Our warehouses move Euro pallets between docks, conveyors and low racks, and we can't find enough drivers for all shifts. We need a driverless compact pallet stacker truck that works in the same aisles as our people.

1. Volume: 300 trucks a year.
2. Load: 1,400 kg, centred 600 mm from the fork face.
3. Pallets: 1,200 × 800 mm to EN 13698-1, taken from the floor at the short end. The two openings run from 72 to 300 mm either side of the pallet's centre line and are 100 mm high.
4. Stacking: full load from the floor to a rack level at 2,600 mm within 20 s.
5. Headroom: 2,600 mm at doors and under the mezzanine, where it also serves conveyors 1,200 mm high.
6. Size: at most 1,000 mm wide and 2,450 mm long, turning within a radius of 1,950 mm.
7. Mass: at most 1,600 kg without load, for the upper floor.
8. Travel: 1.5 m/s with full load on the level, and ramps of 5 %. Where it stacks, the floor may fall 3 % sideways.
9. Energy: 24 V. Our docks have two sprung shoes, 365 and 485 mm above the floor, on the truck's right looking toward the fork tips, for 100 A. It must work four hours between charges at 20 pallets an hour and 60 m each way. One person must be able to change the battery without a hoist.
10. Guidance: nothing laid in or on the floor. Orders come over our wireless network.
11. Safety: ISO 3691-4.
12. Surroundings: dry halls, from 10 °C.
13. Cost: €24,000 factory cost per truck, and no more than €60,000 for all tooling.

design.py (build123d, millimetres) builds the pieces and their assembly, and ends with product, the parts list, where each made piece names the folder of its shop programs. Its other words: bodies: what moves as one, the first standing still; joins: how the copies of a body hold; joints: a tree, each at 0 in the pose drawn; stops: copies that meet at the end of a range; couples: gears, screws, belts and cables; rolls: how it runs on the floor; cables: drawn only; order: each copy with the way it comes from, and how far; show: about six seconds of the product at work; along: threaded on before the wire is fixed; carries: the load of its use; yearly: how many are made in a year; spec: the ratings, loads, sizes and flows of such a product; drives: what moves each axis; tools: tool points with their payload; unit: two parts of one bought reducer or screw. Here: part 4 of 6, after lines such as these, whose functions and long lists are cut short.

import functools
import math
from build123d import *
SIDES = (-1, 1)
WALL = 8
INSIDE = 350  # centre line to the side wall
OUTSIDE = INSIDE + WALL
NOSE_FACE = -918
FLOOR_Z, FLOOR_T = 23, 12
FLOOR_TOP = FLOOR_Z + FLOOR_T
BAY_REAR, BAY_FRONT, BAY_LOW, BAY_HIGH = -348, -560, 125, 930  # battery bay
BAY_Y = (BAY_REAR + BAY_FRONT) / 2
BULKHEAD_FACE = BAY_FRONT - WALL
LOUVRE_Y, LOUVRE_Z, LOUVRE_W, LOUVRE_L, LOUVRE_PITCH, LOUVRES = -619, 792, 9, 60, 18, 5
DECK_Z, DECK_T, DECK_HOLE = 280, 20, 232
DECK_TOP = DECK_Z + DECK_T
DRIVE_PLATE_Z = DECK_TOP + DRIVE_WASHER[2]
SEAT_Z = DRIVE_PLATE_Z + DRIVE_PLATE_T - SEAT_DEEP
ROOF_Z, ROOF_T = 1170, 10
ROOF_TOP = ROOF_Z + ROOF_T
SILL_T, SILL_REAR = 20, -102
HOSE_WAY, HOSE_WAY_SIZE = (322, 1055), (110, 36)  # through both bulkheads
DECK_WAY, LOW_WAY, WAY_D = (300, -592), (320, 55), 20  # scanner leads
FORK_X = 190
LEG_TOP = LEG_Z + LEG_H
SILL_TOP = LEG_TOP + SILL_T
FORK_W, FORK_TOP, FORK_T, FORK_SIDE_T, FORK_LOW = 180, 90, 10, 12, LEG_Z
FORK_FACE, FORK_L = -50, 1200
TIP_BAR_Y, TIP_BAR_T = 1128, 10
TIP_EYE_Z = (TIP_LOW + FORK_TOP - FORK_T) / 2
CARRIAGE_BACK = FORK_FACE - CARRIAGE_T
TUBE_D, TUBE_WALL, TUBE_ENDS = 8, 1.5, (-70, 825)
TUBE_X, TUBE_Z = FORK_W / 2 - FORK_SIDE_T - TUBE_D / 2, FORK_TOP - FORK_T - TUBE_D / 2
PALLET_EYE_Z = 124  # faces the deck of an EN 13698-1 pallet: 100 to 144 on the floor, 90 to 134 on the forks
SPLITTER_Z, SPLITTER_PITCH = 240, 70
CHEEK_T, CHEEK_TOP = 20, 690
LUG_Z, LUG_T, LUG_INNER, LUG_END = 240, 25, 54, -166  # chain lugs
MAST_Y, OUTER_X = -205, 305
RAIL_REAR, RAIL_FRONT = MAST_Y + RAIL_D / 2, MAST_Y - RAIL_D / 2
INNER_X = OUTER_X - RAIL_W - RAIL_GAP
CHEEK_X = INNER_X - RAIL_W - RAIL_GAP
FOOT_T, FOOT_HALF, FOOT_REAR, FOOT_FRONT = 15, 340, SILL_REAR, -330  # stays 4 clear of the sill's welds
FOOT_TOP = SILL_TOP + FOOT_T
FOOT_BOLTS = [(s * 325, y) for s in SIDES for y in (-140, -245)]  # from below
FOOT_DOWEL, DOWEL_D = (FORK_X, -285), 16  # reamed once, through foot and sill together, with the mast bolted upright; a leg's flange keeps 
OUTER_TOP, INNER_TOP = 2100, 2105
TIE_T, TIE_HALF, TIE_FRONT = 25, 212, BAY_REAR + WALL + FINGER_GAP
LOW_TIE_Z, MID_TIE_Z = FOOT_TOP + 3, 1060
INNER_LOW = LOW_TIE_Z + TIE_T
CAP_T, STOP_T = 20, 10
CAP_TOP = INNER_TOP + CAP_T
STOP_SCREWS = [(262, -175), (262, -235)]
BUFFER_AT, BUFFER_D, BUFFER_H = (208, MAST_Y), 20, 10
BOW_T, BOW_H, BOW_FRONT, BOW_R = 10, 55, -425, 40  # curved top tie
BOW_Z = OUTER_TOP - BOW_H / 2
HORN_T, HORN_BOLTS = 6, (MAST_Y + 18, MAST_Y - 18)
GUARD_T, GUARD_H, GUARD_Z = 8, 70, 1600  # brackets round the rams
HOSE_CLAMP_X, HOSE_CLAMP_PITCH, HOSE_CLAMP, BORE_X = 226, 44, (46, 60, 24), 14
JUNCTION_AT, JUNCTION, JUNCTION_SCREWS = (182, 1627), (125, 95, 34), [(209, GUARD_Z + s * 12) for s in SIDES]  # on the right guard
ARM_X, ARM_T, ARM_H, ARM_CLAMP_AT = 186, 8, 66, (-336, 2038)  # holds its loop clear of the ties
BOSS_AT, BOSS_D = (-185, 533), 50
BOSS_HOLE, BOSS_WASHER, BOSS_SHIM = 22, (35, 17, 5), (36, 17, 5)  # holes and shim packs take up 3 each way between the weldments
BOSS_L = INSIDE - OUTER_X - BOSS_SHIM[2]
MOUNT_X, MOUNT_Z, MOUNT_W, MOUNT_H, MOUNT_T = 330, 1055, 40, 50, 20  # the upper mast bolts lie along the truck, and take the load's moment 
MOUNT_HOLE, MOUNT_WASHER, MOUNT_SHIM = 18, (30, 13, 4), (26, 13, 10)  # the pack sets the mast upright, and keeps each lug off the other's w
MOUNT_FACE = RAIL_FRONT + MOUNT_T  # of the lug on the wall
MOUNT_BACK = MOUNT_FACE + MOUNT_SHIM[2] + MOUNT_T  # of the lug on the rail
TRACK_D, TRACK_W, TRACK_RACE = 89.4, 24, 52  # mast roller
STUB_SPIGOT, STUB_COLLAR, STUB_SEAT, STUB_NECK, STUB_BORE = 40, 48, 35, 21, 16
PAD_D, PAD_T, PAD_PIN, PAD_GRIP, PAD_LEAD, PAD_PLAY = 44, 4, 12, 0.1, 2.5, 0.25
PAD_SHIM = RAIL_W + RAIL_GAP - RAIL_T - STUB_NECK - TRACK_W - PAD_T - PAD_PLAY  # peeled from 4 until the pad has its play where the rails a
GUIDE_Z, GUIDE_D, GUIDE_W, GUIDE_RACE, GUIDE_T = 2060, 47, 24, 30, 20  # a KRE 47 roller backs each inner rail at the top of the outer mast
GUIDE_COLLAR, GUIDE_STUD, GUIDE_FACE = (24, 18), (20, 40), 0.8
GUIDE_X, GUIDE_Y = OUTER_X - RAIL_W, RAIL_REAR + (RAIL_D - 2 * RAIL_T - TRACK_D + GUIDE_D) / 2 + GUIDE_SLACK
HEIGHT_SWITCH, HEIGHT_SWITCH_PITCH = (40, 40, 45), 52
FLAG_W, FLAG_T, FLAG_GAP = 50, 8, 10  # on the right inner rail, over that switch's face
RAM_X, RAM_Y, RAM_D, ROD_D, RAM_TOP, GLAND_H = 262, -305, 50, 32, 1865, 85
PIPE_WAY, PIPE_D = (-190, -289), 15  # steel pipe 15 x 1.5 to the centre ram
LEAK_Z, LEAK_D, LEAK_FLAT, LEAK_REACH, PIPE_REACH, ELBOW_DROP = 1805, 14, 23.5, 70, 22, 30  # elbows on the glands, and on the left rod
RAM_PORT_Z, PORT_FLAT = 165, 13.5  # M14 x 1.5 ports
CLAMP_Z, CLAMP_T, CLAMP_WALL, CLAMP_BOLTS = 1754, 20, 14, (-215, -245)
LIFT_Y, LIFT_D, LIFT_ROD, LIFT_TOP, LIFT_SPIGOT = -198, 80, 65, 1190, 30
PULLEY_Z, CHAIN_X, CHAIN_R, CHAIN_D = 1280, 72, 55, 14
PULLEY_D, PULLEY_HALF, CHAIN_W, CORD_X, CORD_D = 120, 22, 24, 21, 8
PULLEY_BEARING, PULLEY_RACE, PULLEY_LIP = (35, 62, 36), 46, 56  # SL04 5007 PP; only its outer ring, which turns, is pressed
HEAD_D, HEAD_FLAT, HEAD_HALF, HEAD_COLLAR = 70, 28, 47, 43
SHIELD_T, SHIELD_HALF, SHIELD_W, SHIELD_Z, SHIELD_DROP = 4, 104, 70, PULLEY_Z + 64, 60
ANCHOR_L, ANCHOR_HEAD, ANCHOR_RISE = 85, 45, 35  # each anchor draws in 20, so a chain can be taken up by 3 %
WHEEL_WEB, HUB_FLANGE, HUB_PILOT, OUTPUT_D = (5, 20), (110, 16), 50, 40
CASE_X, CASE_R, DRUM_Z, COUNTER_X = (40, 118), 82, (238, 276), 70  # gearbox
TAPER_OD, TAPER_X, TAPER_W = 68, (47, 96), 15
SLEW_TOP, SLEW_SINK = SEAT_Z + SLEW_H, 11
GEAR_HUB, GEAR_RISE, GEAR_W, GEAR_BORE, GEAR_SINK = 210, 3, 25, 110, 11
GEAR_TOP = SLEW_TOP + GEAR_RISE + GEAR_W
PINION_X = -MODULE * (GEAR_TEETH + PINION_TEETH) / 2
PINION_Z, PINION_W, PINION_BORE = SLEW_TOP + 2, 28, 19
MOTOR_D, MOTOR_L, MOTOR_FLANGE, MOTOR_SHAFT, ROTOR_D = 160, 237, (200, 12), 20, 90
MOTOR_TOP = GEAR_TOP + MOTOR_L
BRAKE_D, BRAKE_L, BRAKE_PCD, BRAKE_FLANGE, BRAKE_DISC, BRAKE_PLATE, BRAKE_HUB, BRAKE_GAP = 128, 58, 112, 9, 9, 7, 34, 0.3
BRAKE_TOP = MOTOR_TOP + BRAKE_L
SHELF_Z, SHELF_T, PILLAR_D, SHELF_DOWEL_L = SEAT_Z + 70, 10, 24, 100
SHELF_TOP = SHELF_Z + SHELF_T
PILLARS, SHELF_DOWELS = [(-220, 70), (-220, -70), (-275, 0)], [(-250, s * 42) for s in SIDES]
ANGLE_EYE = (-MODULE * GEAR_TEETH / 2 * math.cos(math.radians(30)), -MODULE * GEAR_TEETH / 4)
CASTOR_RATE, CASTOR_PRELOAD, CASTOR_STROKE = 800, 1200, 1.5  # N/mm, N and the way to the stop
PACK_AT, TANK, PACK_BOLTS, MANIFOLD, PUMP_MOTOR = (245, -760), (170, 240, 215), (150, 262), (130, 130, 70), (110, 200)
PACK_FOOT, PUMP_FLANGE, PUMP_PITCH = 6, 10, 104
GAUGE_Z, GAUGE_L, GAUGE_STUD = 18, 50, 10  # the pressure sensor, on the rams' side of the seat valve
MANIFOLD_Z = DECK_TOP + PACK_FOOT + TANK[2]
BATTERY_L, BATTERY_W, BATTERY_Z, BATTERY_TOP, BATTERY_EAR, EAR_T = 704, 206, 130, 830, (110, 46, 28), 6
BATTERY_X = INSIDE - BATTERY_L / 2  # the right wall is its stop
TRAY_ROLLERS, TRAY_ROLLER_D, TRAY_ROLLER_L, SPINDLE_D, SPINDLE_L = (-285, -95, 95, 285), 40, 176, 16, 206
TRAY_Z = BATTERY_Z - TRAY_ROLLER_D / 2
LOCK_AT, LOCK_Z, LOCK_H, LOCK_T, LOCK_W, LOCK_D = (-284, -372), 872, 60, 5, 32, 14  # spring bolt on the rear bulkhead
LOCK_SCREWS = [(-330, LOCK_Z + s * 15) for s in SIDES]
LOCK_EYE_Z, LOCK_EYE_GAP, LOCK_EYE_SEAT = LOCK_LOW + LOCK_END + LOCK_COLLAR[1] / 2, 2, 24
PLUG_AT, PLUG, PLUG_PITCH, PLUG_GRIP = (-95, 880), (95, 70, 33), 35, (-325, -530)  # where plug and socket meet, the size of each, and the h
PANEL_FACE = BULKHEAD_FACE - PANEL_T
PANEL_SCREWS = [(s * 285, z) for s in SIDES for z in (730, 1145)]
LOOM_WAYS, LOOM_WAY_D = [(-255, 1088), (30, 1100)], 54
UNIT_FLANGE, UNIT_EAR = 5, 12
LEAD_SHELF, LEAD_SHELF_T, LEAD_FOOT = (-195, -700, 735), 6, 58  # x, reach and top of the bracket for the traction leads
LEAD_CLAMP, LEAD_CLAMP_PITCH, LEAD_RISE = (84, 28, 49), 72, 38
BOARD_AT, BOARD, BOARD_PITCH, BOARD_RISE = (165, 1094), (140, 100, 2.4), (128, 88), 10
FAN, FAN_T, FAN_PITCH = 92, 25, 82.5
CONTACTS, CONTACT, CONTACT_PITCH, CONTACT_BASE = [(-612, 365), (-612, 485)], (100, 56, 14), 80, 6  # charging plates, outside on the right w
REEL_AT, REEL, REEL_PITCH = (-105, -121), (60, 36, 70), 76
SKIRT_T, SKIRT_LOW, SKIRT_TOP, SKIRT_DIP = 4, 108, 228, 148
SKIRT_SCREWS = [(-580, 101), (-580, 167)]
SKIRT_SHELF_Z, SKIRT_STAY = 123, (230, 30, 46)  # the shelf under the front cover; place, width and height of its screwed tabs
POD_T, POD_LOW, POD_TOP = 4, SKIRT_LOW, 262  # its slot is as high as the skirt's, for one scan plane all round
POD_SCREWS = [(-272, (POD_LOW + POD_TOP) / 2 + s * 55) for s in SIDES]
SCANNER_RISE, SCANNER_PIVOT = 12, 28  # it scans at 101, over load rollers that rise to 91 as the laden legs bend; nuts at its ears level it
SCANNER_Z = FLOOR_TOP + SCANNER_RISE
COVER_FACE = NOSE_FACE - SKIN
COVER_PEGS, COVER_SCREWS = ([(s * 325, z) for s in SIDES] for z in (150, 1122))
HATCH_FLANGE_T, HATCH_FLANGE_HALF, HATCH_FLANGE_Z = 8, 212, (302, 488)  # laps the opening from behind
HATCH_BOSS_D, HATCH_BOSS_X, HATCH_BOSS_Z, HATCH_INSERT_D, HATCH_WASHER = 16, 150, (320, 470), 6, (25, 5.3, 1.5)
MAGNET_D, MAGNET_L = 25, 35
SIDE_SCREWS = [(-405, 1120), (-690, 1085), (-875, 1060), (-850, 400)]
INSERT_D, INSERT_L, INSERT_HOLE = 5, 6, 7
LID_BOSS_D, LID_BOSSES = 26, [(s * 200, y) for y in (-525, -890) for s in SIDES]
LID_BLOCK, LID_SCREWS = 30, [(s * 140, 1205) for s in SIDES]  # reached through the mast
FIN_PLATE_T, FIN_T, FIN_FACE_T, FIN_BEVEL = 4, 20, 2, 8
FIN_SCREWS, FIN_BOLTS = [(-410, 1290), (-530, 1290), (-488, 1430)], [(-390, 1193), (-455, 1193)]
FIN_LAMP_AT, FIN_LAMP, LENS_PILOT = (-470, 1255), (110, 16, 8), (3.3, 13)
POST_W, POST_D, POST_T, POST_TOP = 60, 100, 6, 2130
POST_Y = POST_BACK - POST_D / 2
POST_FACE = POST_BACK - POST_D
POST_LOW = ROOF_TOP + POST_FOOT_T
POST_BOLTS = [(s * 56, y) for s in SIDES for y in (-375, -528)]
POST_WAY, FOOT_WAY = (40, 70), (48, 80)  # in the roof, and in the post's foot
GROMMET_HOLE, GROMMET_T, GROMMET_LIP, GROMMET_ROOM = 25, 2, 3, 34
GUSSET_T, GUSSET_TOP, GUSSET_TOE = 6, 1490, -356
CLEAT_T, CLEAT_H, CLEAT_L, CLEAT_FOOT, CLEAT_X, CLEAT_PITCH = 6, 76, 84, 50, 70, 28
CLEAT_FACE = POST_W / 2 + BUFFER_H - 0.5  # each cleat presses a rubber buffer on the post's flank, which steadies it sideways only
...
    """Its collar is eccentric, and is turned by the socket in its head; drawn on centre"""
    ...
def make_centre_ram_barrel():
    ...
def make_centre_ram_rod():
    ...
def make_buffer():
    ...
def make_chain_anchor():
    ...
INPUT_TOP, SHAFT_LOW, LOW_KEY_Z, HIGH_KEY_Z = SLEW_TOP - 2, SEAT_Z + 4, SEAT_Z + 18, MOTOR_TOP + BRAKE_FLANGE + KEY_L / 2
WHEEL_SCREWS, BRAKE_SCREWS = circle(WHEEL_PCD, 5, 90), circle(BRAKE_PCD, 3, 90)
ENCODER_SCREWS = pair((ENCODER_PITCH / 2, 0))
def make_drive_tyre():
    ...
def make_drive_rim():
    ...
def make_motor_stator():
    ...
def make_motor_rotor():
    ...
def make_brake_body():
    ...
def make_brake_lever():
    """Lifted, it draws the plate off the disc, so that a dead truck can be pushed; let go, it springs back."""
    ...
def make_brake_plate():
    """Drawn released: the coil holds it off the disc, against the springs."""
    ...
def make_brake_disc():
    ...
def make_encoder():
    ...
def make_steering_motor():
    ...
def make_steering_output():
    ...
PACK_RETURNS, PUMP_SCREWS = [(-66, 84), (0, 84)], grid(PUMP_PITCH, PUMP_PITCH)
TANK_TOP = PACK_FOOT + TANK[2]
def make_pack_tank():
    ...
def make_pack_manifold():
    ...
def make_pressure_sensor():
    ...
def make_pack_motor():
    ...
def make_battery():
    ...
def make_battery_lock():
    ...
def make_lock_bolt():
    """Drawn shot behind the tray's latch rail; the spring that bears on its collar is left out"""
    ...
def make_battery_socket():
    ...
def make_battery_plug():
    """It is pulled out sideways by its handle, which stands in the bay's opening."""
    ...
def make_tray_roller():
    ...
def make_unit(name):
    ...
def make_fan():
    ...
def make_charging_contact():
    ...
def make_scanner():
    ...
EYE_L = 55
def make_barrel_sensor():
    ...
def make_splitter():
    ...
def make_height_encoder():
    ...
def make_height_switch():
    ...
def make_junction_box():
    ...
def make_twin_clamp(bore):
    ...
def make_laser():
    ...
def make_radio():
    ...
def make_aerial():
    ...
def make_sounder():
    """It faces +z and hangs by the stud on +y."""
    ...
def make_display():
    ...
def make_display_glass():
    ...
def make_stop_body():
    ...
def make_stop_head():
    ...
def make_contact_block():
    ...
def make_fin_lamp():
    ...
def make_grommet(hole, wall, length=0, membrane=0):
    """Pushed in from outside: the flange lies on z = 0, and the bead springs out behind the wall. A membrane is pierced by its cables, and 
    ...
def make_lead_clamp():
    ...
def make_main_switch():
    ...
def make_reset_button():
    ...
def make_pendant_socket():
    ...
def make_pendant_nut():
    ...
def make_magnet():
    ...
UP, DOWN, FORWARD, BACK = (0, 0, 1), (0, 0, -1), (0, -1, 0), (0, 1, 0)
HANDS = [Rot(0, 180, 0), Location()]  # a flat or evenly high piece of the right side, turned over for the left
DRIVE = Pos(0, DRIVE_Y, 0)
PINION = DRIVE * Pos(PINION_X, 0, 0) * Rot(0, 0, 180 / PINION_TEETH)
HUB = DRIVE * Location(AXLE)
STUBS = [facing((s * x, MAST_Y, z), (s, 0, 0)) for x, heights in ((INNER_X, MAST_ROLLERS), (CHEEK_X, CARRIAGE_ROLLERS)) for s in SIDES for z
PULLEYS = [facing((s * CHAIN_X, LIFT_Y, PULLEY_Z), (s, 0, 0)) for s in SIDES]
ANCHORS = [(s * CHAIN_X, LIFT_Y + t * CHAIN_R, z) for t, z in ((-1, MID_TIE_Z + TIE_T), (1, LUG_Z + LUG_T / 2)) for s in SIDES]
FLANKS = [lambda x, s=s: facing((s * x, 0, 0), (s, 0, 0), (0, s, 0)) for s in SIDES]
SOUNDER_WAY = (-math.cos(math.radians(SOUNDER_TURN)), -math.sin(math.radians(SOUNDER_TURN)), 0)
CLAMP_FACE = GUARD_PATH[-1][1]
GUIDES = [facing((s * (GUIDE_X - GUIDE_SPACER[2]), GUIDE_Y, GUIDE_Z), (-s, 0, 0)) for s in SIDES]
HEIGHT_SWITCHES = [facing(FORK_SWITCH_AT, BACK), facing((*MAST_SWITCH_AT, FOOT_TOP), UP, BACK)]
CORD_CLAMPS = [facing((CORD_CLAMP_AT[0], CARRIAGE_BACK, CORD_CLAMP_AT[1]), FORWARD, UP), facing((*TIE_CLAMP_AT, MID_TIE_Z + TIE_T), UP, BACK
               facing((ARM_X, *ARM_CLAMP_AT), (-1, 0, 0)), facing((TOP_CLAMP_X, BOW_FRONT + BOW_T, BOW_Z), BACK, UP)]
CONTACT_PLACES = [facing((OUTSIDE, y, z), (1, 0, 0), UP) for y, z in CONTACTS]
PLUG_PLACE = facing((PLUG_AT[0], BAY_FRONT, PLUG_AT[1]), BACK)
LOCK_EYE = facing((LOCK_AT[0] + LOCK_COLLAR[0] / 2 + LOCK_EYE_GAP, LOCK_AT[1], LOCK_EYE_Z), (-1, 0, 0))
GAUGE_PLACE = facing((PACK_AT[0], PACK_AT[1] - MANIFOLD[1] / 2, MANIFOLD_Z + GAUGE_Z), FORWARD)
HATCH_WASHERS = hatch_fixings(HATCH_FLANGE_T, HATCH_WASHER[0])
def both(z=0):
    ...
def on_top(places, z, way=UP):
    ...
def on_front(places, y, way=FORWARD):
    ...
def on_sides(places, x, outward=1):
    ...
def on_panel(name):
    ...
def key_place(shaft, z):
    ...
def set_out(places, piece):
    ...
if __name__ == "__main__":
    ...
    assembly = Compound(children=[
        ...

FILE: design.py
        HUB * make_ring(TAPER_OD, OUTPUT_D, CASE_X[0], TAPER_X[0] - 1),  # Output seal-1
        HUB * make_drive_tyre(),  # Drive tyre-1
        HUB * make_drive_rim(),  # Drive rim-1
        *set_out([HUB * p for p in on_top(WHEEL_SCREWS, WHEEL_WEB[0], DOWN)], make_cap_screw(10, 30)),  # Wheel screw
        DRIVE * Pos(0, 0, SLEW_TOP) * make_steering_gear(),  # Steering gear-1
        *set_out([DRIVE * p for p in on_top(GEAR_SCREWS, GEAR_TOP - GEAR_SINK)], make_cap_screw(10, 70)),  # Gear screw
        DRIVE * make_motor_stator(),  # Traction stator-1
        DRIVE * make_motor_rotor(),  # Traction rotor-1
        *set_out([DRIVE * p for p in on_top(MOTOR_SCREWS, GEAR_TOP + MOTOR_FLANGE[1])], make_cap_screw(8, 30)),  # Motor screw
        *set_out([DRIVE * key_place(MOTOR_SHAFT, z) for z in (LOW_KEY_Z, HIGH_KEY_Z)] + [PINION * key_place(PINION_BORE, PINION_Z + PINION_W / 2)], make_parallel_key_key()),  # Key
        DRIVE * Pos(0, 0, MOTOR_TOP) * make_brake_body(),  # Brake body-1
        DRIVE * Pos(0, 0, MOTOR_TOP) * make_brake_plate(),  # Brake plate-1
        DRIVE * Pos(0, 0, MOTOR_TOP) * make_brake_disc(),  # Brake disc-1
        DRIVE * Pos(0, 0, MOTOR_TOP) * make_brake_lever(),  # Brake lever-1
        *set_out([DRIVE * p for p in on_top(BRAKE_SCREWS, BRAKE_TOP)], make_cap_screw(6, 70)),  # Brake screw
        DRIVE * Pos(0, 0, BRAKE_TOP) * make_ring(32, MOTOR_SHAFT, 2, 12),  # Encoder magnet-1
        DRIVE * Pos(0, 0, BRAKE_TOP) * make_encoder(),  # Traction encoder-1
        *set_out([DRIVE * p for p in on_top(ENCODER_SCREWS, BRAKE_TOP + 4)], make_cap_screw(4, 10)),  # Encoder screw
        *set_out([DRIVE * p for p in on_top(PILLARS, SEAT_Z)], make_shelf_pillar()),  # Shelf pillar
        *set_out([DRIVE * p for p in on_top(SHELF_DOWELS, DRIVE_PLATE_Z)], pin(DOWEL_D, SHELF_DOWEL_L)),  # Shelf dowel
        DRIVE * Pos(0, 0, SHELF_Z) * make_steering_shelf(),  # Steering shelf-1
        *set_out([DRIVE * p for p in on_top(PILLARS, SHELF_TOP)], make_cap_screw(8, 90)),  # Pillar screw
        DRIVE * Pos(PINION_X, 0, SHELF_TOP) * make_steering_motor(),  # Steering motor-1
        PINION * Pos(0, 0, SHELF_TOP) * make_steering_output(),  # Steering output-1
        *set_out([DRIVE * p for p in on_top(STEER_SCREWS, SHELF_TOP + 8)], make_cap_screw(6, 16)),  # Steering motor screw
        PINION * Pos(0, 0, PINION_Z) * make_steering_pinion(),  # Steering pinion-1
        PINION * Pos(0, 0, PINION_Z) * make_ring(24, CLEARANCE[6], -3, 0),  # Pinion washer-1
        PINION * facing((0, 0, PINION_Z - 3), DOWN) * make_cap_screw(6, 16),  # Pinion screw-1
        DRIVE * facing((*ANGLE_EYE, GEAR_TOP + 1), DOWN) * make_barrel_sensor(),  # Steering angle sensor-1
        DRIVE * Pos(*ANGLE_EYE, SHELF_TOP) * make_nut(12, thin=True),  # Angle sensor nut-1

        Pos(*PACK_AT, DECK_TOP) * make_pack_tank(),  # Oil tank-1
        Pos(*PACK_AT, MANIFOLD_Z) * make_pack_manifold(),  # Pump and valve block-1
        Pos(*PACK_AT, MANIFOLD_Z + MANIFOLD[2]) * make_pack_motor(),  # Pump motor-1
        GAUGE_PLACE * make_pressure_sensor(),  # Pressure sensor-1
        *set_out([Pos(*PACK_AT, 0) * p for p in on_top(PUMP_SCREWS, MANIFOLD_Z + MANIFOLD[2] + PUMP_FLANGE)], make_cap_screw(6, 90)),  # Pump screw
        *set_out(on_top(PACK_SCREWS, DECK_TOP + PACK_FOOT), make_cap_screw(8, 20)),  # Tank screw
        *set_out(on_front([(x, TRAY_Z) for x in TRAY_ROLLERS], BAY_Y), make_tray_roller()),  # Battery roller
        Pos(BATTERY_X, BAY_Y, BATTERY_Z) * make_battery(),  # Battery-1
        Location() * make_battery_lock(),  # Battery lock-1
        Location() * make_lock_bolt(),  # Lock bolt-1
        LOCK_EYE * make_barrel_sensor(),  # Lock switch-1
        facing((LOCK_AT[0] + LOCK_EYE_SEAT, LOCK_AT[1], LOCK_EYE_Z), (1, 0, 0)) * make_nut(12, thin=True),  # Lock switch nut-1
        *set_out(on_front(LOCK_SCREWS, BAY_REAR + WALL, BACK), make_button_screw(8, 20)),  # Lock screw
        *set_out(on_front(LOCK_SCREWS, BAY_REAR - LOCK_T), make_dome_nut()),  # Lock nut
        PLUG_PLACE * make_battery_socket(),  # Battery socket-1
        PLUG_PLACE * make_battery_plug(),  # Battery plug-1
        *set_out(on_front(PLUG_SCREWS, BAY_FRONT + PLUG[2], BACK), make_cap_screw(6, 40)),  # Plug screw
        Pos(0, BULKHEAD_FACE, 0) * make_electrical_plate(),  # Electrical plate-1
        *set_out(on_front(PANEL_SCREWS, PANEL_FACE), make_cap_screw(6, 16)),  # Plate screw
        *set_out(on_panel("Motor controller"), make_unit("Motor controller")),  # Motor controller
        *set_out(on_panel("Steering controller"), make_unit("Steering controller")),  # Steering controller
        *set_out(on_panel("Main fuse"), make_unit("Main fuse")),  # Main fuse
        *set_out(on_panel("Charging fuse"), make_unit("Charging fuse")),  # Charging fuse
        *set_out(on_panel("Steering fuse"), make_unit("Steering fuse")),  # Steering fuse
        *set_out(on_panel("Control fuse"), make_unit("Control fuse")),  # Control fuse
        *set_out(on_panel("Contactor"), make_unit("Contactor")),  # Contactor
        *set_out(on_panel("Converter"), make_unit("Converter")),  # Converter
        *set_out(on_panel("Safety controller"), make_unit("Safety controller")),  # Safety controller
        *set_out(on_panel("Safety relay"), make_unit("Safety relay")),  # Safety relay
        *set_out(on_panel("Computer"), make_unit("Computer")),  # Computer
        *set_out(on_front(UNIT_SCREWS, PANEL_FACE - UNIT_FLANGE), make_cap_screw(5, 12)),  # Unit screw
        Location() * make_lead_bracket(),  # Lead bracket-1
        *set_out(on_front(LEAD_SHELF_SCREWS, PANEL_FACE - LEAD_SHELF_T), make_cap_screw(5, 12)),  # Lead bracket screw
        Pos(*LEAD_CLAMP_AT, LEAD_SHELF[2]) * make_lead_clamp(),  # Lead clamp-1
        *set_out(on_top(LEAD_CLAMP_SCREWS, LEAD_SHELF[2] + LEAD_CLAMP[2]), make_cap_screw(5, 55)),  # Lead clamp screw
        *set_out(on_front(BOARD_SCREWS, PANEL_FACE), make_standoff()),  # Standoff
        *set_out(on_front([BOARD_AT], PANEL_FACE - BOARD_RISE), make_distribution_board()),  # Distribution board
        *set_out(on_front(BOARD_SCREWS, PANEL_FACE - BOARD_RISE - BOARD[2]), make_cap_screw(3, 6)),  # Board screw
        *set_out(on_sides([(LOUVRE_Y, LOUVRE_Z)], INSIDE, -1), make_fan()),  # Fan
        *set_out(on_sides(FAN_SCREWS, INSIDE - FAN_T, -1), make_cap_screw(4, 30)),  # Fan screw
        *set_out(CONTACT_PLACES, make_charging_contact()),  # Charging contact
        *set_out([facing((OUTSIDE + CONTACT_BASE, y, z), (1, 0, 0)) for y, z in CONTACT_SCREWS], make_button_screw(5, 12)),  # Contact screw

        *set_out(SCANNER_PLACES, make_scanner()),  # Safety scanner
        *set_out(on_top(SCANNER_STUDS, FLOOR_Z, DOWN), make_sunk_screw(40)),  # Scanner stud
        *set_out(on_top(SCANNER_STUDS, SCANNER_Z, DOWN) + on_top(SCANNER_STUDS, SCANNER_Z + UNIT_FLANGE), make_nut(5)),  # Scanner nut
        *set_out(on_top(SCANNER_SCREWS, FLOOR_TOP), make_ring(10, 5.3, 0, SCANNER_RISE)),  # Scanner spacer
        *set_out(on_top(SCANNER_SCREWS, FLOOR_Z, DOWN), make_sunk_screw(30)),  # Scanner screw
        Location() * make_skirt(),  # Skirt-1
        *set_out(both(SKIRT_TOP - SKIRT_T / 2), make_skirt_cap()),  # Skirt cap
        Pos(0, 0, SKIRT_SHELF_Z) * make_skirt_shelf(),  # Skirt shelf-1
        *set_out([Pos(x, NOSE_FACE, SKIRT_SHELF_Z) for x, _ in STAY_SCREWS], make_skirt_stay()),  # Skirt stay
        *set_out(on_sides(SKIRT_SCREWS, OUTSIDE + SKIRT_T), make_button_screw(8, 12)),  # Skirt screw
        *set_out(on_front(STAY_SCREWS, NOSE_FACE - WALL), make_button_screw(8, 16)),  # Stay screw
        *set_out(both((POD_TOP + POD_LOW) / 2), make_scanner_pod()),  # Scanner pod
        *set_out(both(POD_TOP - POD_T / 2), make_pod_cap()),  # Pod cap
        *set_out(on_sides(POD_SCREWS, OUTSIDE + POD_T), make_button_screw(6, 12)),  # Pod screw

        Pos(0, 0, SILL_TOP) * make_mast_foot(),  # Mast foot-1
        *set_out([Pos(s * OUTER_X, MAST_Y, FOOT_TOP) * Rot(0, 0, s * 90) for s in SIDES], make_outer_rail()),  # Outer rail
        Pos(0, 0, BOW_Z) * make_top_tie(),  # Top tie-1
        *set_out([Pos(0, 0, BOW_Z) * p for p in CLIP_PLACES], make_button_screw(5, 8)),  # Clip screw
        *set_out(both(GUARD_Z), make_ram_guard()),  # Ram guard
        *set_out([p * GUARD_BOLT for p in both(GUARD_Z)], make_hex_bolt(10, 20)),  # Guard bolt
        *set_out(on_sides([BOSS_AT], OUTER_X), make_mast_boss()),  # Mast boss
        *set_out(on_sides([BOSS_AT], OUTER_X + BOSS_L), make_washer(*BOSS_SHIM)),  # Boss shim
        *set_out(on_sides([BOSS_AT], OUTSIDE), make_washer(*BOSS_WASHER)),  # Boss washer
        *set_out(on_sides([BOSS_AT], OUTSIDE + BOSS_WASHER[2]), make_hex_bolt(16, 45)),  # Boss bolt
        *set_out([Pos(0, MOUNT_BACK, 0) * p for p in both(MOUNT_Z)], make_mast_mount()),  # Mast mount
        *set_out(on_front(pair((MOUNT_X, MOUNT_Z)), MOUNT_FACE, BACK), make_washer(*MOUNT_SHIM)),  # Mount shim
        *set_out(on_front(pair((MOUNT_X, MOUNT_Z)), MOUNT_BACK, BACK), make_washer(*MOUNT_WASHER)),  # Mount washer
        *set_out(on_front(pair((MOUNT_X, MOUNT_Z)), MOUNT_BACK + MOUNT_WASHER[2], BACK), make_hex_bolt(12, 55)),  # Mount bolt
        *set_out(on_top(FOOT_BOLTS, LEG_TOP, DOWN), make_cap_screw(12, 35)),  # Foot bolt
        *set_out(on_top(pair(FOOT_DOWEL), LEG_TOP), pin(DOWEL_D, SILL_T + FOOT_T)),  # Foot dowel
        *set_out([Pos(s * (GUIDE_X + GUIDE_T / 2), 0, GUIDE_Z) for s in SIDES], make_guide_block()),  # Guide block
        *set_out(on_sides([(GUIDE_Y, GUIDE_Z)], GUIDE_X, -1), make_guide_spacer()),  # Guide spacer
        *set_out(GUIDES, make_guide_stud()),  # Guide stud
        *set_out([p * Pos(0, 0, GUIDE_FACE) for p in GUIDES], make_race(GUIDE_D, GUIDE_RACE + 0.05, GUIDE_W, False)),  # Guide roller
        *set_out(on_sides([(GUIDE_Y, GUIDE_Z)], GUIDE_X + GUIDE_T), make_nut(GUIDE_STUD[0], thin=True)),  # Guide nut
        *set_out([Pos(s * (OUTER_X + BOW_T + HORN_T / 2), 0, BOW_Z) for s in SIDES], make_mast_horn()),  # Mast horn
        *set_out(on_sides([(y, BOW_Z) for y in HORN_BOLTS], OUTER_X + BOW_T + HORN_T), make_cap_screw(8, 25)),  # Horn screw
        *set_out([Pos(s * RAM_X, RAM_Y, 0) * Rot(0, 0, 90 - s * 90) for s in SIDES], make_side_ram_barrel()),  # Side ram barrel
        *set_out(on_top(pair((RAM_X, RAM_Y)), 0), make_side_ram_gland()),  # Side ram gland
        *set_out(on_top(pair((RAM_X, RAM_Y)), 0), make_side_ram_rod()),  # Side ram rod

        *set_out(on_front([(RAM_X, ROD_PORT_Z)], RAM_Y - PORT_FLAT), make_bleed_plug()),  # Bleed plug
        *set_out(on_front([(-RAM_X, ROD_PORT_Z)], RAM_Y - PORT_FLAT), make_elbow(PORT_D, PIPE_REACH, 24)),  # Pipe elbow
        *set_out(on_front(pair((RAM_X, LEAK_Z)), RAM_Y - LEAK_FLAT), make_elbow(LEAK_PORT, LEAK_REACH, 24)),  # Gland elbow
        *set_out(both(CLAMP_Z + CLAMP_T / 2), make_ram_clamp()),  # Ram clamp
        *set_out(on_sides([(y, CLAMP_Z + CLAMP_T / 2) for y in CLAMP_BOLTS], OUTER_X + 15), make_cap_screw(8, 25)),  # Clamp screw
        *set_out(on_front(pair((HOSE_CLAMP_X, GUARD_Z)), CLAMP_FACE, BACK), make_twin_clamp(LEAK_D)),  # Hose clamp
        *set_out(on_front(grid(2 * HOSE_CLAMP_X, HOSE_CLAMP_PITCH, (0, GUARD_Z)), CLAMP_FACE + HOSE_CLAMP[2], BACK), make_cap_screw(6, 30)),  # Hose clamp screw
        Pos(*REEL_AT, FOOT_TOP) * make_height_encoder(),  # Height encoder-1
        *set_out(on_top(REEL_SCREWS, FOOT_TOP + UNIT_FLANGE), make_cap_screw(5, 16)),  # Height encoder screw
        *set_out(HEIGHT_SWITCHES, make_height_switch()),  # Height switch
        *set_out([p * Pos(0, s * HEIGHT_SWITCH_PITCH / 2, UNIT_FLANGE) for p in HEIGHT_SWITCHES for s in SIDES], make_cap_screw(5, 12)),  # Switch screw
        *set_out(on_front([JUNCTION_AT], CLAMP_FACE - GUARD_T), make_junction_box()),  # Junction box
        *set_out(on_front(JUNCTION_SCREWS, CLAMP_FACE - GUARD_T - JUNCTION[2]), make_cap_screw(5, 40)),  # Junction screw

        Pos(0, 0, LOW_TIE_Z) * make_low_tie(),  # Low tie-1
        *set_out([Pos(s * INNER_X, MAST_Y, INNER_LOW) * Rot(0, 0, s * 90) for s in SIDES], make_inner_rail()),  # Inner rail
        Pos(0, 0, FOOT_TOP + HEIGHT_SWITCH[2] + FLAG_GAP) * make_home_flag(),  # Home flag-1
        Pos(0, 0, MID_TIE_Z) * make_middle_tie(),  # Middle tie-1
        *set_out(on_top([PIPE_WAY], MID_TIE_Z + TIE_T), make_grommet(WAY_D, TIE_T)),  # Tie grommet
        *set_out([Pos(0, RAIL_FRONT, INNER_TOP), Pos(0, RAIL_FRONT, INNER_LOW) * HANDS[0]], make_cross_tie()),  # Cross tie
        Pos(ARM_X, 0, ARM_CLAMP_AT[1]) * make_cord_arm(),  # Cord arm-1
        *set_out(both(INNER_TOP + CAP_T / 2), make_rail_cap()),  # Rail cap
        *set_out(on_top(pair((RAM_X, RAM_Y)), CAP_TOP), make_cap_screw(12, 40)),  # Rod screw
        *set_out(both(CAP_TOP + STOP_T / 2), make_carriage_stop()),  # Carriage stop
        *set_out(on_top([(s * x, y) for s in SIDES for x, y in STOP_SCREWS], CAP_TOP + STOP_T), make_button_screw(8, 25)),  # Stop screw
        *set_out(on_top(pair(BUFFER_AT), CAP_TOP, DOWN) + on_sides([(POST_Y, BOW_Z)], CLEAT_FACE, -1), make_buffer()),  # Buffer
        *set_out(STUBS, make_stub_axle()),  # Stub axle
        *set_out([p * Pos(0, 0, STUB_NECK) for p in STUBS], make_race(TRACK_RACE, STUB_SEAT, TRACK_W, True)),  # Mast roller bearing
        *set_out([p * Pos(0, 0, STUB_NECK) for p in STUBS], make_race(TRACK_D, TRACK_RACE + 0.05, TRACK_W, False)),  # Mast roller
        *set_out([p * Pos(0, 0, STUB_NECK + TRACK_W) for p in STUBS], make_ring(PAD_D, STUB_BORE + 0.5, 0, PAD_SHIM)),  # Pad shim
        *set_out([p * Pos(0, 0, STUB_NECK + TRACK_W + PAD_SHIM) for p in STUBS], make_thrust_pad()),  # Thrust pad
        Pos(0, LIFT_Y, 0) * make_centre_ram_barrel(),  # Centre ram barrel-1
        Pos(0, LIFT_Y, 0) * make_centre_ram_rod(),  # Centre ram rod-1
        facing((0, LIFT_Y, PULLEY_Z), (1, 0, 0)) * make_pulley_head(),  # Pulley head-1
        *set_out(PULLEYS, make_chain_pulley()),  # Chain pulley
        *set_out([p * Pos(0, 0, -PULLEY_BEARING[2] / 2) for p in PULLEYS], make_race(PULLEY_RACE, PULLEY_BEARING[0], PULLEY_BEARING[2], True)),  # Pulley bearing inner
        *set_out([p * Pos(0, 0, -PULLEY_BEARING[2] / 2) for p in PULLEYS], make_race(PULLEY_BEARING[1], PULLEY_RACE + 0.05, PULLEY_BEARING[2], False)),  # Pulley bearing outer
        *set_out([p * Pos(0, 0, PULLEY_BEARING[2] / 2) for p in PULLEYS], make_external_circlip_ring()),  # Circlip
        *set_out([p * Pos(0, 0, PULLEY_BEARING[2] / 2) for p in PULLEYS], make_internal_circlip_ring()),  # Bore circlip
        Pos(0, LIFT_Y, PULLEY_Z + HEAD_FLAT) * make_shield_spacer(),  # Shield spacer-1
        Pos(0, LIFT_Y, SHIELD_Z) * make_chain_shield(),  # Chain shield-1
        Pos(0, LIFT_Y, SHIELD_Z + SHIELD_T) * make_cap_screw(12, 120),  # Head screw-1
        *set_out([Pos(x, y, z + ANCHOR_RISE) for x, y, z in ANCHORS], make_chain_anchor()),  # Chain anchor
        *set_out([facing((x, y, z - under), way) for under, way in ((TIE_T, DOWN), (0, UP)) for x, y, z in ANCHORS], make_nut(16)),  # Anchor nut

        Pos(0, FORK_FACE, 0) * make_carriage_plate(),  # Carriage plate-1
        *set_out([Pos(s * (CHEEK_X - CHEEK_T / 2), 0, 0) for s in SIDES], make_carriage_cheek()),  # Carriage cheek
        *set_out(both(LUG_Z), make_chain_lug()),  # Chain lug
        *set_out([Pos(s * FORK_X, 0, FORK_TOP - FORK_T) for s in SIDES], make_fork_top()),  # Fork top
        *set_out([Pos(s * FORK_X, 0, 0) for s in SIDES], make_fork_side_left()),  # Fork side left
        *set_out([Pos(s * FORK_X, 0, 0) for s in SIDES], make_fork_side_right()),  # Fork side right
        *set_out([Pos(s * FORK_X, TIP_BAR_Y, TIP_EYE_Z) for s in SIDES], make_tip_bar()),  # Tip bar
        *set_out(on_front(pair((FORK_X - TUBE_X, TUBE_Z)), TUBE_ENDS[0], BACK), make_lead_tube()),  # Lead tube
        *set_out(on_front(pair((FORK_X, TIP_EYE_Z)), TIP_BAR_Y + 8, BACK) + on_front([(0, PALLET_EYE_Z)], FORK_FACE - 2, BACK), make_barrel_sensor()),  # Photocell
        *set_out(on_front(pair((FORK_X, TIP_EYE_Z)), TIP_BAR_Y, BACK) + on_front([(0, PALLET_EYE_Z)], CARRIAGE_BACK), make_nut(12, thin=True)),  # Photocell nut
        *set_out(on_front([(0, SPLITTER_Z)], CARRIAGE_BACK), make_splitter()),  # Sensor splitter
        *set_out(on_front(pair((SPLITTER_PITCH / 2, SPLITTER_Z)), CARRIAGE_BACK - 22), make_cap_screw(5, 30)),  # Splitter screw
        *set_out(CORD_CLAMPS, make_twin_clamp(CORD_D)),  # Cord clamp
        *set_out([p * Pos(0, s * HOSE_CLAMP_PITCH / 2, HOSE_CLAMP[2]) for p in CORD_CLAMPS for s in SIDES], make_cap_screw(6, 30)),  # Cord clamp screw
        facing((*REEL_AT, LUG_Z - LUG_T / 2), DOWN) * make_cap_screw(5, 12),  # Wire screw-1

        Pos(0, 0, ROOF_TOP) * make_post_foot(),  # Post foot-1
        Pos(0, POST_Y, POST_LOW) * make_post(),  # Post-1
        *set_out([Pos(s * (POST_W / 2 - 2 * POST_T - GUSSET_T / 2), 0, 0) for s in SIDES], make_post_gusset()),  # Post gusset
        Pos(0, BOX_Y, BOX_LOW) * make_radio_box(),  # Radio box-1
        Pos(0, 0, BOX_LOW - BOX_FLOOR_T) * make_box_floor(),  # Box floor-1
        Pos(0, 0, POST_TOP) * make_laser_tray(),  # Laser tray-1
        *set_out(on_top(POST_BOLTS, POST_LOW), make_cap_screw(10, 20)),  # Post bolt
        *set_out(both(BOW_Z), make_post_cleat()),  # Post cleat
        *set_out(on_front(grid(2 * CLEAT_X, CLEAT_PITCH, (0, BOW_Z)), BOW_FRONT - CLEAT_T), make_button_screw(8, 16)),  # Tie screw
        *set_out(on_front([(0, DISPLAY_Z), (0, BOX_WAY_Z)], POST_FACE), make_grommet(GROMMET_HOLE, POST_T)),  # Post grommet
        Pos(BOX_T - BOX_W / 2, 0, 0) * make_radio(),  # Radio-1
        *set_out(on_sides(BOX_SCREWS, BOX_W / 2)[:3], make_button_screw(4, 8)),  # Radio screw
        *set_out(on_sides([AERIAL_AT], BOX_W / 2)[1:], make_aerial()),  # Aerial
        facing(SOUNDER_AT, SOUNDER_WAY, (-SOUNDER_WAY[1], SOUNDER_WAY[0], 0)) * make_sounder(),  # Sounder-1
        *set_out([Pos(*SOUNDER_AT[:2], BOX_LOW), on_sides([AERIAL_AT], BOX_W / 2 - BOX_T, -1)[1]], make_nut(12, thin=True)),  # Stud nut
        Pos(0, LASER_Y, TRAY_TOP) * make_laser(),  # Navigation laser-1
        *set_out(on_top(LASER_SCREWS, POST_TOP, DOWN), make_cap_screw(5, 12)),  # Laser screw
        Location() * make_hood(),  # Hood-1
        *set_out(on_top([(0, LASER_Y + s * HOOD_PITCH / 2) for s in SIDES], HOOD_TOP), make_button_screw(4, 10)),  # Hood screw
        Pos(0, POST_FACE, 0) * make_console_back(),  # Console back-1
        *set_out(on_front(CONSOLE_SCREWS, CONSOLE_BACK), make_button_screw(6, 10)),  # Console back screw
        Location() * make_console(),  # Console-1
        *set_out(on_front(grid(*CONSOLE_PITCH, (0, DISPLAY_Z)), CONSOLE_BACK, BACK) + on_sides(SIDE_SCREWS, OUTSIDE, -1) + on_front(LID_SCREWS, BAY_REAR, BACK), make_ring(INSERT_D, 4, -INSERT_L, 0)),  # Insert
        *set_out(on_front(grid(*CONSOLE_PITCH, (0, DISPLAY_Z)), POST_FACE, BACK), make_button_screw(4, 10)),  # Console screw
        *set_out(on_front([(0, DISPLAY_Z)], CONSOLE_FACE), make_display()),  # Display
        *set_out(on_front([(0, DISPLAY_Z)], CONSOLE_FACE), make_display_glass()),  # Display glass
        *set_out(on_front(grid(*DISPLAY_PITCH, (0, DISPLAY_Z)), CONSOLE_FACE + CONSOLE_T, BACK), make_button_screw(4, 8)),  # Display screw
        *set_out(STOP_PLACES, make_stop_body()),  # Stop button body
        *set_out(STOP_PLACES, make_stop_head()),  # Stop button head
        *set_out(STOP_PLACES, make_ring(29, STOP_D, -CONSOLE_T - 6, -CONSOLE_T)),  # Stop button nut
        *set_out(STOP_PLACES, make_contact_block()),  # Stop button contacts
        SWITCH_PLACE * make_main_switch(),  # Main switch-1
        SWITCH_PLACE * make_ring(29, STOP_D, -CONSOLE_T - 6, -CONSOLE_T),  # Main switch nut-1
        SWITCH_PLACE * make_contact_block(),  # Main switch contacts-1
        RESET_PLACE * make_reset_button(),  # Reset button-1
        RESET_PLACE * make_ring(29, STOP_D, -CONSOLE_T - 6, -CONSOLE_T),  # Reset button nut-1
        RESET_PLACE * make_contact_block(),  # Reset button contacts-1
        PENDANT_PLACE * make_pendant_socket(),  # Pendant socket-1
        PENDANT_PLACE * make_pendant_nut(),  # Pendant socket nut-1

        FLANKS[0](OUTSIDE) * make_side_panel_left(),  # Side panel left-1
        FLANKS[1](OUTSIDE) * make_side_panel_right(),  # Side panel right-1
        *set_out(on_sides(SIDE_SCREWS, INSIDE, -1), make_cap_screw(4, 14)),  # Side panel screw
        Location() * make_front_cover(),  # Front cover-1
        *set_out(on_front(COVER_SCREWS, COVER_FACE), make_button_screw(5, 12)),  # Cover screw
        *set_out(on_front(COVER_PEGS, NOSE_FACE), make_shoulder_screw()),  # Cover peg
        Location() * make_hatch(),  # Hatch-1
        Location() * make_hatch_flange(),  # Hatch flange-1
        *set_out(hatch_fixings(0), make_hatch_boss()),  # Hatch boss
        *set_out([p * Pos(0, 0, HATCH_FLANGE_T) for p in hatch_fixings(0)], make_ring(HATCH_INSERT_D, 5, -INSERT_L, 0)),  # Hatch insert
        *set_out(HATCH_WASHERS, make_washer(*HATCH_WASHER)),  # Hatch washer
        *set_out([p * Pos(0, 0, HATCH_WASHER[2]) for p in HATCH_WASHERS], make_cap_screw(5, 8)),  # Hatch screw
        *set_out([Pos(s * (INSIDE - FIN_PLATE_T / 2), 0, 0) for s in SIDES], make_fin_plate()),  # Fin plate
        FLANKS[0](INSIDE) * make_fin_lens_left(),  # Fin lens left-1
        FLANKS[1](INSIDE) * make_fin_lens_right(),  # Fin lens right-1
        *set_out([Pos(s * (INSIDE + FIN_T + FIN_FACE_T / 2), 0, 0) for s in SIDES], make_fin_face()),  # Fin face
        *set_out(on_sides([FIN_LAMP_AT], INSIDE), make_fin_lamp()),  # Fin lamp
        *set_out(on_sides(FIN_SCREWS, INSIDE - FIN_PLATE_T, -1), make_button_screw(4.2, 13)),  # Lens screw
        *set_out(on_sides(FIN_BOLTS, INSIDE - FIN_PLATE_T, -1), make_button_screw(5, 10)),  # Fin screw
        Location() * make_top_cover(),  # Top cover-1
        *set_out(on_top(LID_BOSSES, ROOF_TOP + MAGNET_L), make_cover_boss()),  # Cover boss
        *set_out(on_top(LID_BOSSES, ROOF_TOP), make_magnet()),  # Cover magnet
        *set_out([Pos(x, BAY_REAR - LID_BLOCK / 2, ROOF_TOP) for x, _ in LID_SCREWS], make_cover_block()),  # Cover block
        *set_out(on_front(LID_SCREWS, BAY_REAR + WALL, BACK), make_cap_screw(4, 14)),  # Top cover screw
    ])


# ---------------------------------------------------------------- product
GREY, BLACK, MAST, WHITE = "#3b3c3e paint", "#0d0e10 paint", "#1c1d20 paint", "#f1f1f1 plastic"
S355, S235 = "structural steel S355", "mild steel S235"


def made(material, finish, *names):
    return {name: {"folder": name.lower().replace(" ", "_"), "material": material, "finish": finish} for name in names}


def standard(size, *names, **more):
    return {name: {"bought": size, **more} for name in names}


def unit(name, parts):
    """The parts of one bought unit: finish, grams and, if it has any, threads."""
    stuff = lambda finish: next((m for m in ("plastic", "rubber", "glass", "aluminium", "brass", "copper", "cast iron") if m in finish), "steel")
    return {part: {"bought": name, "finish": finish, "grams": grams, "material": stuff(finish), **({"threads": threads} if threads else {})}
            for part, (finish, grams, *threads) in parts.items()}


def grommet(name, hole, wall, grams):
    return unit(f"push-in rubber cable bush {hole} x {hole - 2 * GROMMET_T} for a wall of {wall}", {name: ("black rubber", grams)})


def thread(d, start, end, male=False, pitch=None):
    return {"male": male, "d": d, "pitch": pitch or PITCH[d], "from": list(start), "to": list(end)}


def tapped(d, places, start, end):
    return [thread(d, (x, y, start), (x, y, end)) for x, y in places]


def copies(name, *numbers):
    """Copies 1 to n of a piece, or first to last."""
    first, last = (1, *numbers)[-2:]
    return [f"{name}-{k}" for k in range(first, last + 1)]


def one(*names):
    return [f"{name}-1" for name in names]


def joined(how, first, *others):
    return [[first, other, how] for other in others]


def put(what, way, travel):
    return {"put": [what] if isinstance(what, str) else what, "from": list(way), "travel": travel}


def led(what, *path):
    return {"put": [what] if isinstance(what, str) else what, "path": [list(p) for p in path]}


def first(*what):
    return {"put": list(what)}


def group(name, *steps):
    return {"group": name, "steps": list(steps)}


def handed(name, each, travel, outward=1, start=0):
    """The left and the right copies of a piece, each from its own side."""
    return [put(copies(name, start + k * each + 1, start + (k + 1) * each), (s * outward, 0, 0), travel) for k, s in enumerate(SIDES)]


def hinge(name, on, at, axis, **more):
    return {"name": name, "type": "hinge", "on": on, "moves": name, "at": list(at), "axis": list(axis), **more}


def slide(name, on, moves, at, stroke):
    return {"name": name, "type": "slide", "on": on, "moves": moves, "at": list(at), "axis": list(UP), "range": [0, stroke]}


ACROSS = (1, 0, 0)
LR = list(enumerate(SIDES, 1))
HAND = {1: "left", 2: "right"}
SOUNDER_NECK = BOX_LOW - BOX_FLOOR_T - SOUNDER_AT[2]
GLAND_ENDS = (0, 0, RAM_TOP - GLAND_H), (0, 0, RAM_TOP - GLAND_H - GLAND_SEAT)
M12_BARREL = thread(12, (0, 0, 0), (0, 0, 8 - EYE_L), True, 1)

PIECES = {
    **made(S355, GREY, "Side wall left", "Side wall right", "Rear bulkhead", "Front bulkhead", "Drive deck", "Brow plate", "Roof plate", "Mast sill", "Wall mount", "Leg bar", "Leg web",
           "Leg flange", "Roller rail", "Fin plate",
           "Fork top", "Fork side left", "Fork side right", "Tip bar", "Carriage plate", "Carriage cheek", "Chain lug"),
    **made(S355, BLACK, "Floor plate", "Nose plate", "Inner rail", "Low tie", "Middle tie", "Cross tie", "Cord arm", "Home flag", "Rail cap", "Carriage stop", "Stub axle"),
    **made(S355, MAST, "Outer rail", "Mast foot", "Mast boss", "Mast mount", "Guide block", "Ram clamp", "Top tie"),
    **made(S355, "zinc steel", "Rocker", "Steering shelf", "Guide spacer"),
    **made(S355, "blackened steel", "Drive plate"),
    **made(S235, MAST, "Ram guard"),
    **made(S235, GREY, "Skirt", "Skirt cap", "Skirt shelf", "Skirt stay", "Scanner pod", "Pod cap", "Mast horn", "Post", "Post foot", "Post gusset", "Radio box", "Box floor",
           "Laser tray", "Console back", "Lead tube"),
    **made(S235, BLACK, "Post cleat", "Chain shield"),
    **made(S235, "zinc steel", "Lead bracket"),
    **made("alloy steel 42CrMo4", "blackened steel", "Rocker pin", "Roller axle", "Pulley head", "Steering gear"),
    **made("steel C45", "blackened steel", "Chain pulley"),
    **made("case-hardening steel 16MnCr5", "steel", "Steering pinion"),
    **made("free-cutting steel 11SMnPb30", "blackened steel", "Shelf pillar", "Shield spacer"),
    **made("acetal (POM)", "black plastic", "Thrust pad"),
    **made("aluminium 5052-H32", "aluminium", "Electrical plate"),
    **made("FR4", "green", "Distribution board"),
    **made("ABS", WHITE, "Front cover", "Hatch", "Side panel left", "Side panel right"),
    **made("ABS", "#38393b plastic", "Top cover", "Cover boss", "Cover block", "Hood", "Fin face", "Hatch flange", "Hatch boss"),
    **made("PC", "#9cc070 plastic", "Fin lens left", "Fin lens right"),
    **made("ABS", "#2b2c2e plastic", "Console"),

    # Screws that go into steel are set with medium thread-locker. The mast's bolts are class 10.9, and the faces that they clamp are left bare.
    **standard("ISO4762 M3x6", "Board screw"),
    **standard("ISO4762 M4x10", "Encoder screw"),
    **standard("ISO4762 M4x14", "Side panel screw", "Top cover screw"),
    **standard("ISO4762 M4x30", "Fan screw"),
    **standard("ISO4762 M5x8", "Hatch screw"),
    **standard("ISO4762 M5x12", "Unit screw", "Laser screw", "Switch screw", "Lead bracket screw", "Wire screw"),
    **standard("ISO4762 M5x16", "Height encoder screw"),
    **standard("ISO4762 M5x30", "Splitter screw"),
    **standard("ISO4762 M5x40", "Junction screw", finish="blackened steel"),
    **standard("ISO4762 M5x55", "Lead clamp screw"),
    **standard("ISO4762 M6x16", "Steering motor screw", "Pinion screw", "Plate screw"),
    **standard("ISO4762 M6x30", "Hose clamp screw", "Cord clamp screw"),
    **standard("ISO4762 M6x40", "Plug screw"),
    **standard("ISO4762 M6x70", "Brake screw"),
    **standard("ISO4762 M6x90", "Pump screw"),
    **standard("ISO4762 M8x20", "Tank screw"),
    **standard("ISO4762 M8x25", "Clamp screw", "Horn screw"),
    **standard("ISO4762 M8x30", "Motor screw"),
    **standard("ISO4762 M8x90", "Pillar screw"),
    **standard("ISO4762 M10x20", "Post bolt"),
    **standard("ISO4762 M10x25", "Castor screw"),
    **standard("ISO4762 M10x30", "Wheel screw"),
    **standard("ISO4762 M10x40", "Slewing screw"),
    **standard("ISO4762 M10x70", "Gear screw"),
    **standard("ISO4762 M12x35", "Foot bolt"),
    **standard("ISO4762 M12x40", "Rod screw", finish="blackened steel"),
    **standard("ISO4762 M12x120", "Head screw"),
    **standard("ISO7380 M4x8", "Radio screw", "Display screw"),
    **standard("ISO7380 M4x10", "Console screw"),
    **standard("ISO7380 M4x10", "Hood screw", finish="blackened steel"),
    **standard("ISO7380 M5x8", "Clip screw"),
    **standard("ISO7380 M5x10", "Fin screw"),
    **standard("ISO7380 M5x12", "Contact screw", "Cover screw"),
    **standard("ISO7380 M6x10", "Console back screw"),
    **standard("ISO7380 M6x12", "Pod screw", finish="blackened steel"),
    **standard("ISO7380 M8x12", "Skirt screw"),
    **standard("ISO7380 M8x16", "Stay screw"),
    **standard("ISO7380 M8x16", "Tie screw", finish="blackened steel"),
    **standard("ISO7380 M8x20", "Lock screw"),
    **standard("ISO7380 M8x25", "Stop screw", finish="blackened steel"),
    **standard("ISO10642 M5x30", "Scanner screw", finish="blackened steel"),
    **standard("ISO10642 M5x40", "Scanner stud", finish="blackened steel"),
    **standard("ISO4017 M10x20", "Guard bolt"),
    **standard("ISO4017 M12x55", "Mount bolt"),
    **standard("ISO4017 M16x45", "Boss bolt", "Drive plate bolt"),
    **standard("ISO4032 M5", "Scanner nut", finish="blackened steel"),
    **standard("ISO4032 M16", "Anchor nut"),
    **standard("ISO4035 M12x1", "Photocell nut", "Angle sensor nut", "Stud nut", "Lock switch nut"),
    **standard("ISO4035 M20x1.5", "Guide nut"),
    **standard("DIN1587 M8", "Lock nut"),
    **standard("ISO2338 12x30", "Slewing dowel"),
    **standard("ISO2338 16x35", "Foot dowel"),
    **standard("ISO2338 16x100", "Shelf dowel"),
    **standard("slotted spring pin ISO 8752 5 x 40, heavy duty, 17.54 kN", "Axle spring pin", material="spring steel", finish="oiled spring steel", grams=3.7),
    **standard("slotted spring pin ISO 8752 8 x 50, heavy duty, 42.76 kN", "Pivot spring pin", material="spring steel", finish="oiled spring steel", grams=11.2),
    **standard("wrapped composite bush 25 x 28 x 10", "Rocker bush", material="mild steel strip with sintered bronze and PTFE lining", finish="tin-plated steel", grams=9.4),
    **standard("large or penny washer M5, 25 x 1.5, zinc steel", "Hatch washer", material="mild steel", finish="zinc steel", grams=5.5),
    **standard("TAPPING 4.2x13", "Lens screw", finish="blackened steel"),
    **standard("INSERT M4x6", "Insert"),
    **standard("INSERT M5x6", "Hatch insert"),
    **standard("parallel key DIN6885 A 6 x 6 x 25, steel C45", "Key", material="steel C45", finish="bright steel", grams=6.7),
    **standard("shaft circlip DIN 471 35 x 1.5, groove 33 x 1.6", "Circlip", material="spring steel", finish="blackened spring steel", grams=4.066),
    **standard("bore circlip DIN 472 62 x 2, groove 65 x 2.15", "Bore circlip", material="spring steel", finish="blackened spring steel", grams=12.008),
    **grommet("Wall grommet", WAY_D, WALL, 2),
    **grommet("Roof grommet", WAY_D, ROOF_T, 2.5),
    **grommet("Deck grommet", WAY_D, DECK_T, 4),
    **grommet("Tie grommet", WAY_D, TIE_T, 4.5),
    **grommet("Post grommet", GROMMET_HOLE, POST_T, 2.5),
    **unit(f"gas-tight membrane grommet {LOOM_WAY_D} for a wall of {WALL}", {"Loom grommet": ("black rubber", 8)}),
    **unit(f"gas-tight oval membrane grommet {POST_WAY[0]} x {POST_WAY[1]} for a wall of {ROOF_T}", {"Post seal": ("black rubber", 10)}),
    **unit(f"gas-tight oval membrane grommet {HOSE_WAY_SIZE[1]} x {HOSE_WAY_SIZE[0]} for a wall of {WALL}", {"Hose grommet": ("black rubber", 13)}),
    **unit("shoulder screw DIN 923 M6 x 5", {"Cover peg": ("zinc steel", 7, thread(6, (0, 0, 0), (0, 0, -9), True))}),
    **unit("sealing plug M14 x 1.5 with a captive seal", {"Bleed plug": ("zinc steel", 18, thread(PORT_D, (0, 0, 0), (0, 0, -8), True, 1.5))}),
    **unit("swivel stud elbow ISO 8434-1, M14 x 1.5 to pipe 15 L, 315 bar", {"Pipe elbow": ("blackened steel", 160, thread(PORT_D, (0, 0, 0), (0, 0, -0.6 * PORT_D), True, 1.5))}),
    **unit("long swivel stud elbow M10 x 1 with a hose union", {"Gland elbow": ("blackened steel", 220, thread(LEAK_PORT, (0, 0, 0), (0, 0, -0.6 * LEAK_PORT), True, 1))}),
    **unit("laminated steel shim 16.5 x 44, 4 thick, peeled to fit", {"Pad shim": ("zinc steel", 18)}),
    **unit("pack of steel shim washers 17 x 36, 2 to 8 thick, picked to fit", {"Boss shim": ("zinc steel", 31)}),
    **unit("pack of steel shim washers 13 x 26, 7 to 13 thick, picked to fit", {"Mount shim": ("zinc steel", 31)}),
    **standard("hardened washer DIN 6340 17 x 35 x 5", "Boss washer", "Drive plate washer", material="steel", finish="zinc steel", grams=29),
    **unit("hardened washer DIN 6340 13 x 30 x 4", {"Mount washer": ("zinc steel", 18)}),
    **unit("polyamide spacer sleeve 5.3 x 10 x 12", {"Scanner spacer": ("black plastic", 0.8)}),
    **unit("shaft end washer 6.6 x 24 x 3", {"Pinion washer": ("zinc steel", 10)}),
    **unit("hexagon standoff M3 x 10, male and female", {"Standoff": ("brass", 2, thread(3, (0, 0, 0), (0, 0, -6), True), thread(3, (0, 0, BOARD_RISE), (0, 0, 3)))}),
    **unit("deep pot magnet 25 x 35, 80 N, bonded", {"Cover magnet": ("zinc steel", 130)}),

    **unit("polyurethane load roller 85 x 70, bore 20, two sealed ball bearings, 700 kg",
           {"Load roller tyre": ("#e9c668 plastic", 230), "Load roller core": ("steel", 900), "Load roller bearing": ("steel", 200)}),
    **unit(f"stabiliser swivel castor, 125 x 50 polyurethane, 500 kg rolling and 1100 kg at rest, disc springs of {CASTOR_RATE} N/mm preloaded to {CASTOR_PRELOAD} N, "
           f"solid stop after {CASTOR_STROKE} mm, height set over 12 mm by a thread with a lock ring",
           {"Castor housing": ("zinc steel", 3200), "Castor fork": ("zinc steel", 1500), "Castor wheel": ("#e9c668 plastic", 1700)}),
    **unit("sealed mast roller, ball bearing 35 x 89.4 x 24, static 38 kN", {"Mast roller": ("steel", 760), "Mast roller bearing": ("steel", 220)}),
    **unit("sealed stud track roller KRE 47 with an eccentric collar, 47 x 24, M20 x 1.5, static 26 kN", {
        "Guide roller": ("steel", 170), "Guide stud": ("steel", 230, thread(GUIDE_STUD[0], (0, 0, -GUIDE_COLLAR[1]), (0, 0, -GUIDE_STUD[1]), True, 1.5))}),
    **unit("sealed full-complement sheave roller bearing SL04 5007 PP, 35 x 62 x 36, static 79 kN", {"Pulley bearing outer": ("steel", 290), "Pulley bearing inner": ("steel", 190)}),
    **unit("sealed slewing ball bearing 160 x 295 x 35, static 173 kN", {"Slewing outer ring": ("steel", 6500), "Slewing inner ring": ("steel", 4900)}),

    **unit("helical bevel wheel gearbox 20:1, 400 N m, oil bath", {
        "Gearbox case": ("#55606a paint", 18000, *tapped(10, GEAR_SCREWS, SEAT_Z, SEAT_Z - 22)), "Gearbox input": ("steel", 420), "Gearbox countershaft": ("steel", 1650),
        "Gearbox output": ("steel", 3200, *tapped(10, WHEEL_SCREWS, WHEEL_WEB[1], WHEEL_WEB[1] + HUB_FLANGE[1])),
        "Output bearing cup": ("steel", 110), "Output bearing cone": ("steel", 130), "Output seal": ("black rubber", 20)}),
    **unit("drive wheel 230 x 70, polyurethane on cast iron, 1200 kg", {"Drive tyre": ("#b5651d plastic", 1250), "Drive rim": ("cast iron", 4500)}),
    **unit("induction traction motor 24 V 1.5 kW, 2800 rpm, 5.2 N m, 15 N m peak", {
        "Traction stator": ("aluminium", 14500, *tapped(6, BRAKE_SCREWS, MOTOR_TOP, MOTOR_TOP - 16)), "Traction rotor": ("steel", 6500)}),
    **unit("spring-applied brake 20 N m, 24 V 30 W, bore 20, with a hand release lever", {
        "Brake body": ("zinc steel", 2570, *tapped(4, ENCODER_SCREWS, BRAKE_L, BRAKE_L - 9)), "Brake plate": ("steel", 630), "Brake disc": ("blackened steel", 255),
        "Brake lever": ("zinc steel", 150)}),
    **unit("bearingless two-channel safety encoder 24 V, bore 20", {"Traction encoder": ("black plastic", 140), "Encoder magnet": ("steel", 35)}),
    **unit("brushless planetary gear motor 24 V 400 W, 50:1, 50 rpm, 54 N m, 95 N m peak, with absolute encoder", {
        "Steering motor": ("#20242a paint", 5200), "Steering output": ("steel", 600, *tapped(6, [(0, 0)], PINION_Z + 0.5 - SHELF_TOP, PINION_Z + 17 - SHELF_TOP))}),
    **unit("two-channel gear tooth sensor M12, 24 V", {"Steering angle sensor": ("chrome", 25, M12_BARREL)}),
    **unit("hydraulic power pack 24 V 3 kW, 14 l/min, 8 l steel tank, filter, relief valve set to 135 bar, lowering and seat valves", {
        "Oil tank": ("#20242a paint", 10500, *tapped(6, PUMP_SCREWS, TANK_TOP, TANK_TOP - 14)), "Pump motor": ("#20242a paint", 13000),
        "Pump and valve block": ("aluminium", 5500, thread(PORT_D, (0, -MANIFOLD[1] / 2, GAUGE_Z), (0, GAUGE_STUD + 3 - MANIFOLD[1] / 2, GAUGE_Z), False, 1.5))}),
    **unit("two-channel safety pressure sensor 250 bar, M14 x 1.5, PL d, 24 V 1 W", {"Pressure sensor": ("chrome", 90, thread(PORT_D, (0, 0, 0), (0, 0, -GAUGE_STUD), True, 1.5))}),
    **unit("single-acting hydraulic cylinder, hollow nitrided ram 32 x 1450, 180 bar, with burst valve", {
        "Side ram barrel": (BLACK, 10200, thread(GLAND_THREAD, *GLAND_ENDS, False, 1.5)),
        "Side ram gland": ("steel", 750, thread(GLAND_THREAD, *GLAND_ENDS, True, 1.5), thread(LEAK_PORT, (0, -LEAK_FLAT, LEAK_Z), (0, -ROD_D / 2, LEAK_Z), False, 1)),
        "Side ram rod": ("blackened steel", 9300, *tapped(12, [(0, 0)], INNER_TOP, INNER_TOP - 26),
                         thread(PORT_D, (0, -PORT_FLAT, ROD_PORT_Z), (0, -3, ROD_PORT_Z), False, 1.5))}),
